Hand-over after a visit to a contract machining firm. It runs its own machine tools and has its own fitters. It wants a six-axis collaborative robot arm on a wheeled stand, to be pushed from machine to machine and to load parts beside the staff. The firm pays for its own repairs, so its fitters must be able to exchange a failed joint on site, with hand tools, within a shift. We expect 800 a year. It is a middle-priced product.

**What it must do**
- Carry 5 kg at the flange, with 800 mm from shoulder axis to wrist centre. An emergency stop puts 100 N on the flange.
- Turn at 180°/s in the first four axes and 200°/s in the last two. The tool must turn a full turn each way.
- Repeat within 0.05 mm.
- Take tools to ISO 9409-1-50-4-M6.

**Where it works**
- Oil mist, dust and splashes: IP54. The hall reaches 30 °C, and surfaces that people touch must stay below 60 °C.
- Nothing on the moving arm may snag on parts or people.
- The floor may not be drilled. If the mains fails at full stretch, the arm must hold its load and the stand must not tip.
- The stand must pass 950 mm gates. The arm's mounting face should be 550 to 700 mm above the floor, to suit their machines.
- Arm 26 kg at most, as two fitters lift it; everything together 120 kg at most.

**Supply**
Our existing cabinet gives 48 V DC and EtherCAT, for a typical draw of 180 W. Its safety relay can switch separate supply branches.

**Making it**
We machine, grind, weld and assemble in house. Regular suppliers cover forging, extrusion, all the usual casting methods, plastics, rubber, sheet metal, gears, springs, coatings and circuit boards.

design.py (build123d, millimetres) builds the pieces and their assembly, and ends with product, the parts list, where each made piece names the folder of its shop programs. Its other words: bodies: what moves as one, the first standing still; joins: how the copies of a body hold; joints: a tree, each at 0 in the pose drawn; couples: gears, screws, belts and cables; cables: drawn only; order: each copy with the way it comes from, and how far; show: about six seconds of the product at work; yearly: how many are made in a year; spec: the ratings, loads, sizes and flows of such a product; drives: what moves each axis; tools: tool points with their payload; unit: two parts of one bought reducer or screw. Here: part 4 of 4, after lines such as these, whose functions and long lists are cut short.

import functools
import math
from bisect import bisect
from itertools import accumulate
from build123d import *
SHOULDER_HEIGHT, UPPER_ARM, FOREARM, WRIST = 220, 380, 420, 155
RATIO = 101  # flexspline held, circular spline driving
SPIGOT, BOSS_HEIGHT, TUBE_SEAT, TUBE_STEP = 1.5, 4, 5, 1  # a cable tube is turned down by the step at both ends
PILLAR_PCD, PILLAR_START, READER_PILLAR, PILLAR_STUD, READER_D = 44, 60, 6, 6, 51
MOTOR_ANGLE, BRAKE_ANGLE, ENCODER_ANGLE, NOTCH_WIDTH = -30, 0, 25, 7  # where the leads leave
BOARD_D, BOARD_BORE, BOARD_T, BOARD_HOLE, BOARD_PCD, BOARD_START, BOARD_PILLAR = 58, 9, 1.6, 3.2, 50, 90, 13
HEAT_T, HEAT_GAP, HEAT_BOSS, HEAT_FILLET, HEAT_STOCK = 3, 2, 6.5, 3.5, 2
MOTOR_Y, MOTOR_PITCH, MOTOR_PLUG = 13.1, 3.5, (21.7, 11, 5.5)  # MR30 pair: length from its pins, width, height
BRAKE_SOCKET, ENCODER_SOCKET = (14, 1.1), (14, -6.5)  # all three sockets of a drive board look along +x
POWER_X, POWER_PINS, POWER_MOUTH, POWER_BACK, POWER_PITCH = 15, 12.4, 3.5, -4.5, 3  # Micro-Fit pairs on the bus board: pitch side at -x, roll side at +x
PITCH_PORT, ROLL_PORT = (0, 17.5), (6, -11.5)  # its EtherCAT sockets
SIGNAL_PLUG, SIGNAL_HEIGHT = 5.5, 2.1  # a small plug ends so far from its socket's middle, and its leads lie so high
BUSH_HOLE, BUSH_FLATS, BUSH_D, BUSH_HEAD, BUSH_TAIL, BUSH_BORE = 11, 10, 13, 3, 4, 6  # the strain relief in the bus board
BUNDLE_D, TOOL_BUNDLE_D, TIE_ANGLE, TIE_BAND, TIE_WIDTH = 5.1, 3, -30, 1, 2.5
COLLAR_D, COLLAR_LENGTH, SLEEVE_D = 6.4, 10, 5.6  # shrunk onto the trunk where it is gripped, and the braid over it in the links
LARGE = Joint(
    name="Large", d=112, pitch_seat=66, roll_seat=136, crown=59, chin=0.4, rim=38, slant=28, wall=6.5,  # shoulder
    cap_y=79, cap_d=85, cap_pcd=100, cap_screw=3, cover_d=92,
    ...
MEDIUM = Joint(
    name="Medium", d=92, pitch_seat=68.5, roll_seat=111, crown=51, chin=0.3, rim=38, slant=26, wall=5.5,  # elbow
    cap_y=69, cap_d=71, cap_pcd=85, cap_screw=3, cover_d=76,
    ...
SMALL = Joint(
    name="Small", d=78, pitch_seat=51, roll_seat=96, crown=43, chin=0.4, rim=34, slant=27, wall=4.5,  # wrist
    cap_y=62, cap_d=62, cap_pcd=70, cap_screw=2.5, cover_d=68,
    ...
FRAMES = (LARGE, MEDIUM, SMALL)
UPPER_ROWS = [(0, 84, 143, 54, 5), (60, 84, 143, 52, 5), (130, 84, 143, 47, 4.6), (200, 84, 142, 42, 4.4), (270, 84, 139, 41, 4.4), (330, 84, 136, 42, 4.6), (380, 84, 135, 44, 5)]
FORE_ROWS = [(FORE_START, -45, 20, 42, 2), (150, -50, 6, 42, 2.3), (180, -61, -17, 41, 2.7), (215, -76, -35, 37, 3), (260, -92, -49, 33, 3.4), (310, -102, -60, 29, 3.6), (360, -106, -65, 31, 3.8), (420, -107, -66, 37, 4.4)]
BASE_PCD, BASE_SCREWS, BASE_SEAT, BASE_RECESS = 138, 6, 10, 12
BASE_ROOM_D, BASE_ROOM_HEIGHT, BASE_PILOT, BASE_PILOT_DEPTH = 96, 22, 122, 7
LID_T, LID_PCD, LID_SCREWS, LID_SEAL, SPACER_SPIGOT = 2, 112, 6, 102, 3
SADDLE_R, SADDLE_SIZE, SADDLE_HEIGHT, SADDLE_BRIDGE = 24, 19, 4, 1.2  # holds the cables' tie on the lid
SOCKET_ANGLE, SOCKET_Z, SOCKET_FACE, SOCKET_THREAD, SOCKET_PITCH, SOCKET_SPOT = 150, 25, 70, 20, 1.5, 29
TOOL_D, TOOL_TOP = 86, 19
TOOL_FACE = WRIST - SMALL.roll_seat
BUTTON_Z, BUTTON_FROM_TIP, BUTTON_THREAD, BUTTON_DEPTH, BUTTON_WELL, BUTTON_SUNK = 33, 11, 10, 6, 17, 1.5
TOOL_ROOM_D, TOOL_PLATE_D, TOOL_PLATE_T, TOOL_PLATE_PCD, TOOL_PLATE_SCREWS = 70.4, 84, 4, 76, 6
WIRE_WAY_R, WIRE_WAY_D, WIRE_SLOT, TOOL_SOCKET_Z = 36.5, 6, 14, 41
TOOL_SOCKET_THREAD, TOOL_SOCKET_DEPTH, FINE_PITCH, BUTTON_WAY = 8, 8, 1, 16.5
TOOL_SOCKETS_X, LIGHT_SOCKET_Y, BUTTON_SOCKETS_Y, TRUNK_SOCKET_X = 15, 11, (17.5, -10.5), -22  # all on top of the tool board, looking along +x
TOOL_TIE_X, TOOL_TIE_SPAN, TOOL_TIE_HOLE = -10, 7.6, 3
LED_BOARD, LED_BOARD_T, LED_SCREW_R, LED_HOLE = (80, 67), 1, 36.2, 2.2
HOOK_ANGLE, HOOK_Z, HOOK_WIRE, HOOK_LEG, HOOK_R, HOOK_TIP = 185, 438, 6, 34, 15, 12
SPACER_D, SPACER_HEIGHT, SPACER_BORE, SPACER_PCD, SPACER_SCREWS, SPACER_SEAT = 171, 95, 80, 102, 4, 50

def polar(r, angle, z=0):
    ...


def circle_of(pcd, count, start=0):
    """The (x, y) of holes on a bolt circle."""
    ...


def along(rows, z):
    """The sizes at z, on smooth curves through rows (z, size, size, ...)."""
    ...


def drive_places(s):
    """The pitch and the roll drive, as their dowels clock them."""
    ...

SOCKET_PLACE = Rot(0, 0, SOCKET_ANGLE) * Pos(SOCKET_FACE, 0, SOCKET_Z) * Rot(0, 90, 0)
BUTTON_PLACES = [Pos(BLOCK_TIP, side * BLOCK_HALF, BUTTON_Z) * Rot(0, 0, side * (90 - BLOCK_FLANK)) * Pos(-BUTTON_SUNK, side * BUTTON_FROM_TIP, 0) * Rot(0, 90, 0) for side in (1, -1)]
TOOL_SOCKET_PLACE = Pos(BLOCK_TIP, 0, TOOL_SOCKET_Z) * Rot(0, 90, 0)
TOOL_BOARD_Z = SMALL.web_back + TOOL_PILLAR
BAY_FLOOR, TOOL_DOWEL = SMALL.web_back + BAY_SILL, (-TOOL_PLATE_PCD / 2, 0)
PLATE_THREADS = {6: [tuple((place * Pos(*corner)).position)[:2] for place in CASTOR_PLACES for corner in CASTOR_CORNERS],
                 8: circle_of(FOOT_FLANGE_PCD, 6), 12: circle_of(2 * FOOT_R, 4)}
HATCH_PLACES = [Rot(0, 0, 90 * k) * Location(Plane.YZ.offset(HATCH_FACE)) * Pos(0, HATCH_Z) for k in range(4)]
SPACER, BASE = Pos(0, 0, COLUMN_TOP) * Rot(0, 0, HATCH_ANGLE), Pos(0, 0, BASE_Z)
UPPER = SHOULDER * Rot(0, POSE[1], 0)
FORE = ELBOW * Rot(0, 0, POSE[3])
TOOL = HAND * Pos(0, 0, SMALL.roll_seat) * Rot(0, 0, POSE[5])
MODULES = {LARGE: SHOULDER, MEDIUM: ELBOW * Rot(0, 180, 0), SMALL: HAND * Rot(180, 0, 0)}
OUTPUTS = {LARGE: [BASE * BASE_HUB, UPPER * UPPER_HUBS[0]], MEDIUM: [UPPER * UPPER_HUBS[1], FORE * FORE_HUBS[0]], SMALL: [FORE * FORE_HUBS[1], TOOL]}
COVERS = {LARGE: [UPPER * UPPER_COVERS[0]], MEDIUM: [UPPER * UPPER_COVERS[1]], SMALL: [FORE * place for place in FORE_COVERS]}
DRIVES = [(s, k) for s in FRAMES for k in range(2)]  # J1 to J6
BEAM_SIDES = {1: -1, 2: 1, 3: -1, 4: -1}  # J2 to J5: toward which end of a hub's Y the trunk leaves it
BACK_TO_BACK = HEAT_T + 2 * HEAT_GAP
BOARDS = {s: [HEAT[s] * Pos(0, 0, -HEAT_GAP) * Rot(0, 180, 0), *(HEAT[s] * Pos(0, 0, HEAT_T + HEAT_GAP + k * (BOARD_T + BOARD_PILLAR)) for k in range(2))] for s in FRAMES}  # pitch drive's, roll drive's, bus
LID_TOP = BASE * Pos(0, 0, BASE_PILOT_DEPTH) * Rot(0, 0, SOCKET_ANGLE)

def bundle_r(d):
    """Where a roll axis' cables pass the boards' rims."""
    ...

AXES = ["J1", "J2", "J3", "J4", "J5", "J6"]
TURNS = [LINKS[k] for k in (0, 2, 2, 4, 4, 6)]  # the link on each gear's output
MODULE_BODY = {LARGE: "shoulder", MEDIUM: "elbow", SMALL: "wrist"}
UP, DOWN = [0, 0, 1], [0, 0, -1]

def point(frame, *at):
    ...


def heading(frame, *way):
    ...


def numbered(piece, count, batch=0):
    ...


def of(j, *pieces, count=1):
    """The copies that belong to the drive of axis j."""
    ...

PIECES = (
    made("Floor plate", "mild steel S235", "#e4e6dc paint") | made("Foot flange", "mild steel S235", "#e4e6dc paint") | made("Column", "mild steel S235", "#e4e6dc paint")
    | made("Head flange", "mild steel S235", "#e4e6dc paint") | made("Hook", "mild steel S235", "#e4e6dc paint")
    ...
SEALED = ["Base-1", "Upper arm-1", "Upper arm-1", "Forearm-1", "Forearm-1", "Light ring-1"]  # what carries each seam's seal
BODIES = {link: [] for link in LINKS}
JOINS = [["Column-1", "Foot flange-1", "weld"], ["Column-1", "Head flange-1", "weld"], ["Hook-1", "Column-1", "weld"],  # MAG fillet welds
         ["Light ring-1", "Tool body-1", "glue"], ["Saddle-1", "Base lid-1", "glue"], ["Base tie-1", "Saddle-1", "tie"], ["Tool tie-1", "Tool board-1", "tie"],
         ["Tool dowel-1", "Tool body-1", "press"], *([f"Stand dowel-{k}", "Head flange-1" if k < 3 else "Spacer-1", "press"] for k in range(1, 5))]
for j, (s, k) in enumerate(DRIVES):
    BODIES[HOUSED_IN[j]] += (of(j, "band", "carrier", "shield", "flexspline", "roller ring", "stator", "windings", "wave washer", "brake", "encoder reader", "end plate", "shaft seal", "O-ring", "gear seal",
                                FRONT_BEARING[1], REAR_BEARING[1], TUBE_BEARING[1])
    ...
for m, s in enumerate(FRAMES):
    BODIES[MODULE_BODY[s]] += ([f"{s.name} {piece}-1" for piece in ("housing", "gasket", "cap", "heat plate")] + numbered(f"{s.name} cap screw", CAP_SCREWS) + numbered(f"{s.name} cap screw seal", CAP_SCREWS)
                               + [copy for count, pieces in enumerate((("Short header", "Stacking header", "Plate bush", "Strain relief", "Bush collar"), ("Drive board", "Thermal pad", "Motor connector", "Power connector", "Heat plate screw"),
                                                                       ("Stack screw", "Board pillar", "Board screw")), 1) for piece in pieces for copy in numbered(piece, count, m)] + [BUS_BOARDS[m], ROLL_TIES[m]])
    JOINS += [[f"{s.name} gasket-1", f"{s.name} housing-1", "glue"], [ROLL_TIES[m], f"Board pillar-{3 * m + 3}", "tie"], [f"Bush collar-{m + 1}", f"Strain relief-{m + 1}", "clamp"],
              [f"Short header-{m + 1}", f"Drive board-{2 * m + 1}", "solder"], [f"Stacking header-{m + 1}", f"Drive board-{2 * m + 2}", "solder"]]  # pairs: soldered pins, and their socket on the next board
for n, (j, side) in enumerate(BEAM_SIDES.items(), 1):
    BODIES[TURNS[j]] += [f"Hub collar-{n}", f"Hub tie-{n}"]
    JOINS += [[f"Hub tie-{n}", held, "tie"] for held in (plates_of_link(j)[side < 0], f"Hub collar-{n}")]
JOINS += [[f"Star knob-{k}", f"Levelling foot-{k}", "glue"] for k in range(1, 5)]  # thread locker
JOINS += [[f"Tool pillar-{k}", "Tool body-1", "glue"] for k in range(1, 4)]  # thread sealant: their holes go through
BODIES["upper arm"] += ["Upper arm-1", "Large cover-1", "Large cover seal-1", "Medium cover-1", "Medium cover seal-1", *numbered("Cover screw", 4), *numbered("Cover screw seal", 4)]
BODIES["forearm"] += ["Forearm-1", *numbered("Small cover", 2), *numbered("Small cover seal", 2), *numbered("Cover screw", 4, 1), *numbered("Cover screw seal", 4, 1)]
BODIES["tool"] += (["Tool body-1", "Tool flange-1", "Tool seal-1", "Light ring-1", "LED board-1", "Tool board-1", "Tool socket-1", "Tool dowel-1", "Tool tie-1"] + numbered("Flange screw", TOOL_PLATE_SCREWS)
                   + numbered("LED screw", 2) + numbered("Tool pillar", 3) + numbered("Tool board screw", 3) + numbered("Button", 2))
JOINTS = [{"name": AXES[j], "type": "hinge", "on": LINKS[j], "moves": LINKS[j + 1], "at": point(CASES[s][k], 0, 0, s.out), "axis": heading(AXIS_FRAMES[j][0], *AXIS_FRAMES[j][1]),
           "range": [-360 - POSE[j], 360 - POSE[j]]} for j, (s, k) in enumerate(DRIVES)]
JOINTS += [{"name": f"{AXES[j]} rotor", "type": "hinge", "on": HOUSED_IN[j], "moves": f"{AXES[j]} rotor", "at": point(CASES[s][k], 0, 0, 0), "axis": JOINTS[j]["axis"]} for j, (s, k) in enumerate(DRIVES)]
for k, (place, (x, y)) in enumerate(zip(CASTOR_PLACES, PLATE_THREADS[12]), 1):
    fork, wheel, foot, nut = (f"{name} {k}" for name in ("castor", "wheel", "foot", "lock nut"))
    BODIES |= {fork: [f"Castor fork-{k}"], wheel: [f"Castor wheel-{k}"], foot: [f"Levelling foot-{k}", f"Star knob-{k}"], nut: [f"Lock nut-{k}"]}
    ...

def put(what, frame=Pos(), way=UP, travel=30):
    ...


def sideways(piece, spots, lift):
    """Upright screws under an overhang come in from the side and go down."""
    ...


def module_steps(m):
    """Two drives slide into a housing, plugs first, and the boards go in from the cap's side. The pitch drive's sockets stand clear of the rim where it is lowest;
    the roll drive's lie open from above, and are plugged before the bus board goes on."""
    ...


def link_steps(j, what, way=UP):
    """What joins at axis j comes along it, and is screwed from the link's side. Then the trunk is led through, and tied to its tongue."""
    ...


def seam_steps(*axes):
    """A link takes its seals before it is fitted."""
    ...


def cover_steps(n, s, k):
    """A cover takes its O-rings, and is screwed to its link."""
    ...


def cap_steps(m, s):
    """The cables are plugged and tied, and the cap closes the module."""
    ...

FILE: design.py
ORDER = [
    *module_steps(0), *module_steps(1), *module_steps(2),
    {"group": "lid", "steps": [{"put": ["Base lid-1"]}, put(["Saddle-1"]), {"put": ["Base tie-1"], "in_place": "tied"}]},
    *({"group": name, "steps": [{"put": [SEALED[axes[0]]]}, *seam_steps(*axes)]} for name, axes in (("base casting", [0]), ("upper arm", [1, 2]), ("forearm", [3, 4]))),
    {"group": "base", "steps": [{"put": ["@shoulder"]}, *link_steps(0, "@base casting"), put(["Base socket-1", "Base plug-1"], BASE * SOCKET_PLACE),
                                put(["Lid seal-1"], way=DOWN), put(["@lid"], way=DOWN), put(numbered("Lid screw", LID_SCREWS), way=DOWN)]},
    {"group": "tool", "steps": [{"put": ["Tool body-1"]}, put(["Tool dowel-1"], TOOL), *(put([f"Button-{k + 1}"], TOOL * place) for k, place in enumerate(BUTTON_PLACES)),
                                put(["Tool socket-1"], TOOL * TOOL_SOCKET_PLACE), put(["LED board-1"], TOOL, DOWN), put(numbered("LED screw", 2), TOOL, DOWN), put(["Light ring-1"], TOOL, DOWN), *seam_steps(5)]},
    {"group": "column", "steps": [{"put": ["Foot flange-1"]}, put(["Column-1"]), put(["Head flange-1"]), put(["Hook-1"], Rot(0, 0, HOOK_ANGLE), [1, 0, 0])]},
    {"put": ["Floor plate-1"]}, *(put([f"Castor {part}-{k}" for part in ("plate", "fork", "wheel")], way=DOWN) for k in range(1, 5)), put(numbered("Castor screw", 16), way=DOWN, travel=22),
    *({"group": f"foot {k}", "steps": [{"put": [f"Levelling foot-{k}"]}, put([f"Lock nut-{k}"], travel=70)]} for k in range(1, 5)),
    *(put([f"@foot {k}"], way=DOWN, travel=65) for k in range(1, 5)), put(numbered("Star knob", 4)),
    put(["@column"]), *sideways("Column screw", PLATE_THREADS[8][1::2], 32), put(numbered("Stand dowel", 2)), put(["Spacer-1"]),
    put(numbered("Spacer screw", SPACER_SCREWS), travel=120), put(numbered("Stand dowel", 2, 1)),
    *(step for k, place in enumerate(HATCH_PLACES) for step in (put([f"Hatch-{k + 1}"], SPACER * place), put(numbered("Hatch screw", 2, k), SPACER * place))),
    put(["@base"]), *sideways("Base screw", circle_of(BASE_PCD, BASE_SCREWS), 52),
    *link_steps(1, "@upper arm"), *link_steps(2, "@elbow", DOWN), *link_steps(3, "@forearm"), *link_steps(4, "@wrist", DOWN), *link_steps(5, "@tool"),
    put(numbered("Tool pillar", 3), TOOL), put(["Tool board-1"], TOOL), put(numbered("Tool board screw", 3), TOOL), {"put": ["Tool tie-1"], "in_place": "tied"},
    {"group": "flange", "steps": [{"put": ["Tool flange-1"]}, put(["Tool seal-1"], TOOL, DOWN)]}, put(["@flange"], TOOL), put(numbered("Flange screw", TOOL_PLATE_SCREWS), TOOL),
    *(step for n, (s, k) in enumerate((s, k) for s in FRAMES for k in range(len(COVERS[s]))) for step in cover_steps(n, s, k)),
    *(step for m, s in enumerate(FRAMES) for step in cap_steps(m, s))]


# ---- Electrics
# Rails: the cabinet's 48 V SELV supply comes in three branches through the base socket, whose shell earths the base, and runs from bus board to bus board.
#   The branches meet nowhere in the arm; they share two blue return cores. Each bus board hands them down its stacking header, with the CAN pair.
#   +48V, two red cores, 4 A mean and 15 A peak, fused at 16 A, behind the stop's two contactors: the six bridges and nothing else. Each drive board has 24 ceramic capacitors on it, 75 uF at 48 V, for 12 A of ripple;
#     the cabinet's shunt regulator, on the arm's side of the contactors, burns braking energy from 54 V up. The tool's limit of 2 m/s keeps a lift of 5 kg under 600 W.
#   SAFE, the yellow core, 1 A, fused at 2 A, behind two contacts of the safety relay: the brakes, and on each drive board, behind a damping resistor, the converter for the gates' 12 V, 20 mA.
#   AUX, the white core, 1 A, fused at 2 A, which the stop leaves on: 5 V, 0.3 A, for each encoder and 3.3 V for the logic of all boards;
#     on the tool board also 24 V, 1 A, for the light ring and, behind a resettable fuse, the tool socket.
# The stop button is on the pendant. The controller ramps down, and after 0.4 s at most the safety relay opens +48V and SAFE, whatever the firmware does:
#   without SAFE no bridge can switch and every brake closes, and a turning motor can't feed it. The encoders count on, and keep their turns when AUX goes.
#   To free someone, a hold-to-run button in the cabinet gives SAFE alone, and the pendant picks the brake that opens; the motors stay without power.
# Each motor: the bridge of its own drive board, 26 A at most, by three orange cores. Each brake: that board's chopper behind a resettable fuse, by the grey pair:
#   half duty for 0.2 s to open it, then a quarter, 1.5 W. Without SAFE, or on a fault, its coil empties into 33 V: it closes in 15 ms, and the tool sinks 2 mm.
# Each encoder: that board's serial input, behind a suppressor at its socket, by the black lead. Buttons and tool socket: the tool board.
# EtherCAT: two green twisted pairs, from OUT to IN: cabinet, shoulder, elbow, wrist, tool. The shoulder's bus board has IN on the roll side, the other two on the pitch side.
# The trunk is four lengths of loose fine-strand FEP leads, crimped and tested on the bench; at the end that is threaded through the hollow axes, the contacts click into
#   their plugs afterwards, and come out again with the extraction tool. Each length is held on both sides of every axis, by a strain relief or a tie, and twists between these
#   with 3 mm of slack. The strain reliefs and the ties in the links grip shrunk collars, and from collar to collar through a link the leads lie in a braided sleeve.
CORE, TOOL_CORE, PAIR = 1.6, 1, 1.2  # 0.75 mm2, 0.14 mm2, and an EtherCAT pair
# A lead: diameter, colour, angle in the bundle (None in its middle), and its column and row in the power plug, or its side of the EtherCAT plug
TRUNK = [(CORE, "red", 325, -1, 0), (CORE, "red", 270, 0, 0), (CORE, "blue", None, 1, 0), (CORE, "white", 20, -1, 1), (CORE, "blue", 160, 0, 1), (CORE, "yellow", 215, 1, 1),
         (PAIR, "green", 70, 1, None), (PAIR, "green", 110, -1, None)]
SLEEVE = (SLEEVE_D, "black", None)
TOOL_TRUNK = [(TOOL_CORE, "white", 315, -1, 1), (TOOL_CORE, "blue", 225, 0, 1), (PAIR, "green", 45, 1, None), (PAIR, "green", 135, -1, None)]


def way(body, frame, at, toward):
    return [body, point(frame, *at), heading(frame, *toward)]


def back(ways):
    return [[body, at, [-v for v in toward]] for body, at, toward in ways[::-1]]


def bend_r(d):
    return 3 * d + 0.2


def bundle_of(lead):
    return TOOL_BUNDLE_D if lead in TOOL_TRUNK else BUNDLE_D


def lay_r(lead):
    return 0.85 if lead in TOOL_TRUNK else (BUNDLE_D - CORE) / 2


def lay(lead):
    """Its place across the bundle."""
    return Vector() if lead[2] is None else polar(lay_r(lead), lead[2])


def bundled(lead, body, frame, *ways, side=(1, 0, 0)):
    """The lead's own ways, beside those of the bundle's middle."""
    out = []
    for at, toward in ways:
        across = Vector(toward).cross(Vector(side)).normalized()
        out.append(way(body, frame, Vector(at) + across.cross(Vector(toward).normalized()) * lay(lead).X + across * lay(lead).Y, toward))
    return out


def power_pin(lead, x):
    return Vector(x + lead[3] * POWER_PITCH, POWER_BACK, BOARD_T + 2.2 + lead[4] * POWER_PITCH)


def drive_leads(s, k):
    """Motor, brake and encoder to drive board k: along the brake, and in a bend into their plugs. The roll drive's pass the heat plate's rim first."""
    body, case, board = MODULE_BODY[s], MODULES[s] * drive_places(s)[k], BOARDS[s][k]
    at = lambda angle, r, z, toward=DOWN, aside=0: way(body, case * Rot(0, 0, angle), (r, aside, z), toward)

    def plug(d, end, y, high, pins):
        r, z = bend_r(d), BOARD_T + high
        x = max(end, math.sqrt(BOARD_D ** 2 / 4 - y ** 2) - 1 if k else READER_D / 2 + d - r)
        return [*[way(body, board, (x + r, y, z + r), DOWN)] * (k == 0), way(body, board, (x, y, z), (-1, 0, 0)), *[way(body, board, (pins, y, z), (-1, 0, 0))] * (pins < x)]

    beside = lambda d: s.brake_d / 2 + d / 2 + 0.5
    coil_r = max((s.stator - 2 * s.stator_rim + s.stator_bore + 2.6) / 4, s.notch_r + 4.5)
    motor_r = max(beside(s.lead), coil_r)
    leads = [(s.lead, "orange", [at(MOTOR_ANGLE, coil_r, s.stack_under - s.coil, (motor_r - coil_r, 0, -5), side * s.lead), at(MOTOR_ANGLE, motor_r, s.floor_under - 3, DOWN, side * s.lead),
                                 at(MOTOR_ANGLE, motor_r, s.brake_under, DOWN, side * s.lead), *plug(s.lead, MOTOR_PLUG[0], MOTOR_Y + side * (1 - 2 * k) * MOTOR_PITCH, MOTOR_PLUG[2] / 2, MOTOR_PLUG[0])])
             for side in (-1, 0, 1)]
    outside = motor_r + s.lead / 2 + 1.5
    over = lambda angle, r, z: [] if k else [at(angle, r, z, (0, -1, -0.6))]  # round the pitch drive, outside its motor's leads
    leads += [(1.6, "grey", [at(BRAKE_ANGLE, s.brake_d / 2 + 0.8, s.floor_under - 4), *over(MOTOR_ANGLE, outside, s.brake_under - 4), *plug(1.6, BRAKE_SOCKET[0] + SIGNAL_PLUG, BRAKE_SOCKET[1], SIGNAL_HEIGHT, BRAKE_SOCKET[0] + 2)]),
              (1.6, "black", [at(ENCODER_ANGLE, PILLAR_PCD / 2 + 2, s.reader_under - 1.5, (1, 0, 0)), *over(BRAKE_ANGLE, outside + 3, s.reader_under - 3), *over(MOTOR_ANGLE, outside + 2, s.reader_under - 4.5),
                              *plug(1.6, ENCODER_SOCKET[0] + SIGNAL_PLUG, ENCODER_SOCKET[1], 1.5, ENCODER_SOCKET[0] + 2)])]
    return [{"d": d, "finish": f"{colour} plastic", "through": ways} for d, colour, ways in leads]


def roll_way(s, lead):
    """From the rear of a roll drive's tube past the boards' rims and the tie, and over the bus board into its plug."""
    body, rear, r = MODULE_BODY[s], -s.roll_seat - s.tube_under, bundle_r(bundle_of(lead))
    bend, aside = bend_r(lead[0] if lead in TOOL_TRUNK else CORE) + lay_r(lead), polar(r, TIE_ANGLE)
    rise = max(-aside.X - rear, bend)
    out, up, slope = (bend, 1.8 * bend, 0.9) if rise > 2 * bend else (rise, rise, 0)
    ways = bundled(lead, body, MODULES[s], ((0, 0, rear - 8), UP), ((0, 0, rear), UP), ((-0.5 * out, -0.85 * out, rear + up), (-0.5, -0.85, slope)))
    rim, veer = BOARDS[s][2] * Rot(0, 0, TIE_ANGLE), 0.25 * (lead[3] < 1)
    ways += bundled(lead, body, rim, ((r, 0, -BOARD_PILLAR - BACK_TO_BACK - 2 * BOARD_T), UP), ((r, 0, 1), UP), ((r - bend, -veer * bend, 1 + bend), (-1, -veer, 0)), side=(0, -1, 0))
    if lead[4] is None:
        return [*ways, way(body, BOARDS[s][2], (ROLL_PORT[0] + 2, ROLL_PORT[1] - lead[3] * PAIR, BOARD_T + SIGNAL_HEIGHT), (-1, 0, 0))]
    return [*ways, way(body, BOARDS[s][2], power_pin(lead, POWER_X), (0, 1, 0))]


def pitch_way(s, lead):
    """From the rear of a pitch drive's tube through the boards' bores and the strain relief, and in a loop into its plug."""
    at, (u, v, _), top = lambda p, toward: way(MODULE_BODY[s], BOARDS[s][2], p, toward), lay(lead), BOARD_T + BUSH_HEAD
    rear = -s.pitch_seat - s.tube_under - s.heat_y - HEAT_T - HEAT_GAP - BOARD_T - BOARD_PILLAR
    ways = [at((u, v, rear), UP), at((u, v, top), UP)]
    if lead[4] is None:
        r = bend_r(PAIR)
        return [*ways, at((u, v + r, top + r), (0, 1, 0)), at((lead[3] * PAIR, PITCH_PORT[1] - 2, BOARD_T + SIGNAL_HEIGHT), (0, 1, 0))]
    turn, pin = -bend_r(CORE) - lay_r(lead), power_pin(lead, -POWER_X)
    high = top + v - turn
    return [*ways, at((u, turn, high), (0, -1, 0)), at(((u + pin.X) / 2, turn - (u - pin.X) / 2, (high + pin.Z) / 2), (-1, 0, -0.3)), at((pin.X, turn, pin.Z), (0, 1, 0)), at(pin, (0, 1, 0))]


def tube_mouth(j, lead, out=1):
    s, k = DRIVES[j]
    return bundled(lead, TURNS[j], OUTPUTS[s][k], ((0, 0, s.web_front + BOSS_HEIGHT - 1), (0, 0, out)))


def hub_ways(j, lead, out=1):
    """Out of a tube and flat through the collar on its tongue, or the other way."""
    (s, k), side = DRIVES[j], BEAM_SIDES[j]
    start, flat = s.tie_r - TIE_WIDTH, lambda r: bundled(lead, TURNS[j], OUTPUTS[s][k], ((0, side * r, s.trunk_z), (0, side * out, 0)))
    return [*tube_mouth(j, lead, out), *flat(start), *flat(start + COLLAR_LENGTH)][::out]


def beam_ways(rows, heights):
    middle = lambda z: sum(along(rows, z)[:2]) / 2
    return [((0, middle(z), z), (0, middle(z + 1) - middle(z - 1), 2)) for z in heights]


def link_ways(lead):
    """From tube to tube, through the upper arm and through the forearm."""
    run = [s.pitch_seat + s.trunk_z for s in FRAMES]
    upper = bundled(lead, "upper arm", UPPER, ((0, run[0], 58), UP), *beam_ways(UPPER_ROWS, (130, 260)), ((0, run[1], UPPER_ARM - 50), UP))
    fore = bundled(lead, "forearm", FORE, ((0, -46, 182), (0, -1, 2)), *beam_ways(FORE_ROWS, (230, 280, 330)), ((0, -run[2], FOREARM - 42), UP))
    return [*hub_ways(1, lead), *upper, *hub_ways(2, lead, -1)], [*hub_ways(3, lead), *fore, *hub_ways(4, lead, -1)]


def trunk(lead):
    """A lead's three lengths: base to shoulder, through the upper arm, and through the forearm."""
    (upper, fore), tied = link_ways(lead), SADDLE_HEIGHT + BUNDLE_D / 2
    socket_z, inward = SOCKET_Z - BASE_PILOT_DEPTH, (-1, 0, 0)
    return [
        [*bundled(lead, "base", LID_TOP, ((SOCKET_FACE - 9, 0, socket_z), inward), ((SADDLE_R + 4, 0, tied), inward), ((SADDLE_R - 8, 0, tied), inward), ((0, 0, tied + 16), UP), side=(0, 1, 0)), *roll_way(LARGE, lead)],
        [*back(pitch_way(LARGE, lead)), *upper, *pitch_way(MEDIUM, lead)],
        [*back(roll_way(MEDIUM, lead)), *fore, *pitch_way(SMALL, lead)]]


def tool_trunk(lead):
    """Wrist to tool: up through the tool board, flat under its tie, and into its plug."""
    y, z = lay(lead).Y * (2.4 if lay(lead).X > 0 else 0.9), TOOL_BOARD_Z + BOARD_T + PAIR / 2
    at = lambda p, toward: way("tool", TOOL, p, toward)
    return [*back(roll_way(SMALL, lead)), *tube_mouth(5, lead), at((-5.5, y, z), (-1, 0, 0)), at((TOOL_TIE_X - 1.5, y, z), (-1, 0, 0)), at((TRUNK_SOCKET_X + 2, y * 1.5, z + 1.5), (-1, 0, 0))]


def tool_leads():
    """Light ring, buttons and socket to the tool board: up the wire slot, and through the bay."""
    at = lambda p, toward: way("tool", TOOL, p, toward)
    z, end = TOOL_BOARD_Z + BOARD_T + 1.5, TOOL_SOCKETS_X + 2
    home = lambda y, socket_y: [at((WIRE_WAY_R, y, BAY_FLOOR), UP), at((WIRE_WAY_R - 5, y * 1.5, z - 1), (-1, math.copysign(0.6, socket_y), 0.2)), at((end + 3, socket_y, z), (-1, 0, 0)), at((end, socket_y, z), (-1, 0, 0))]
    leads = [*([at((LED_SCREW_R, pin * 1.8, TOOL_TOP), UP), *home(2.2 + pin / 2, LIGHT_SOCKET_Y + pin)] for pin in (1, -1)),
             *([way("tool", TOOL * place, (0, pin, -BUTTON_DEPTH), DOWN), way("tool", TOOL * place, (0, pin, -BUTTON_DEPTH - 3), DOWN),
                at((WIRE_WAY_R + WIRE_WAY_D / 2, side * 3.2 + pin / 2, BUTTON_Z), (-1, -side * 0.1, 0.2)), *home(side * 4.2 + pin / 2, socket_y + pin / 2)]
               for side, place, socket_y in zip((1, -1), BUTTON_PLACES, BUTTON_SOCKETS_Y) for pin in (1, -1))]
    socket = [way("tool", TOOL * TOOL_SOCKET_PLACE, (0, 0, -TOOL_SOCKET_DEPTH), DOWN), at((WIRE_WAY_R + 6, 0, TOOL_SOCKET_Z), (-1, 0, 0)), at((end, 0, z + 0.6), (-1, 0, 0))]
    return [{"d": 3.2, "finish": "white plastic", "through": socket}, *({"d": 0.8, "finish": "white plastic", "through": ways} for ways in leads)]  # the socket's lead has eight cores of 0.14 mm2


CABLES = ([{"d": lead[0], "finish": f"{lead[1]} plastic", "through": ways} for lead in TRUNK + TOOL_TRUNK for ways in (trunk(lead) if lead in TRUNK else [tool_trunk(lead)])]
          + [lead for s in FRAMES for k in range(2) for lead in drive_leads(s, k)] + tool_leads()
          + [{"d": SLEEVE_D, "finish": "black plastic", "through": ways[2:-2]} for ways in link_ways(SLEEVE)])

product = {
    "name": "Six-axis collaborative arm on a pedestal",
    "yearly": 800,
    "pieces": PIECES,
    "bodies": BODIES,
    "joins": JOINS,
    "joints": JOINTS,
    "couples": [{"follows": f"{axis} rotor", "drive": axis, "ratio": -RATIO if j % 2 == 0 else RATIO, "between": of(j, "wave generator", "circular spline" if j % 2 else "flexspline"), "unit": True} for j, axis in enumerate(AXES)],
    "drives": [{"joint": AXES[j], "by": of(j, "stator", "rotor"), "rated": s.rated, "peak": s.peak, "speed": s.speed, "brake": True} for j, (s, k) in enumerate(DRIVES)],
    "tools": [{"on": "Tool flange-1", "at": point(TOOL, 0, 0, TOOL_FACE), "payload_kg": 5}],
    "cables": CABLES,
    "order": ORDER,
    "show": [
        {"move": {"J2": -50, "J3": 35, "J5": 0, "J4": -3}, "seconds": 1.2},
        {"move": {"J2": -20, "J3": 25, "J5": -20, "J6": 90}, "seconds": 0.8},
        {"move": {"J1": 130, "J2": -10, "J3": 45, "J4": 90, "J5": 20, "J6": -270}, "seconds": 2},
        {"move": {"J2": -55, "J3": 45, "J4": -3, "J5": -5}, "seconds": 1.2},
        {"move": {"J1": 0, "J2": 0, "J3": 0, "J4": 0, "J5": 0, "J6": 0}, "seconds": 1.6}],
    "spec": {"grams": 110000, "volts": 48, "watts": 180, "ip": 54,  # 23 kg of arm, and an estimate of 87 kg for the stand
             "mates": [["Tool flange-1", "PCD 50"]],
             "loads": [{"on": "Tool flange-1", "newtons": 100, "way": DOWN, "at": point(TOOL, 0, 0, TOOL_FACE)}]},  # the payload in an emergency stop
}
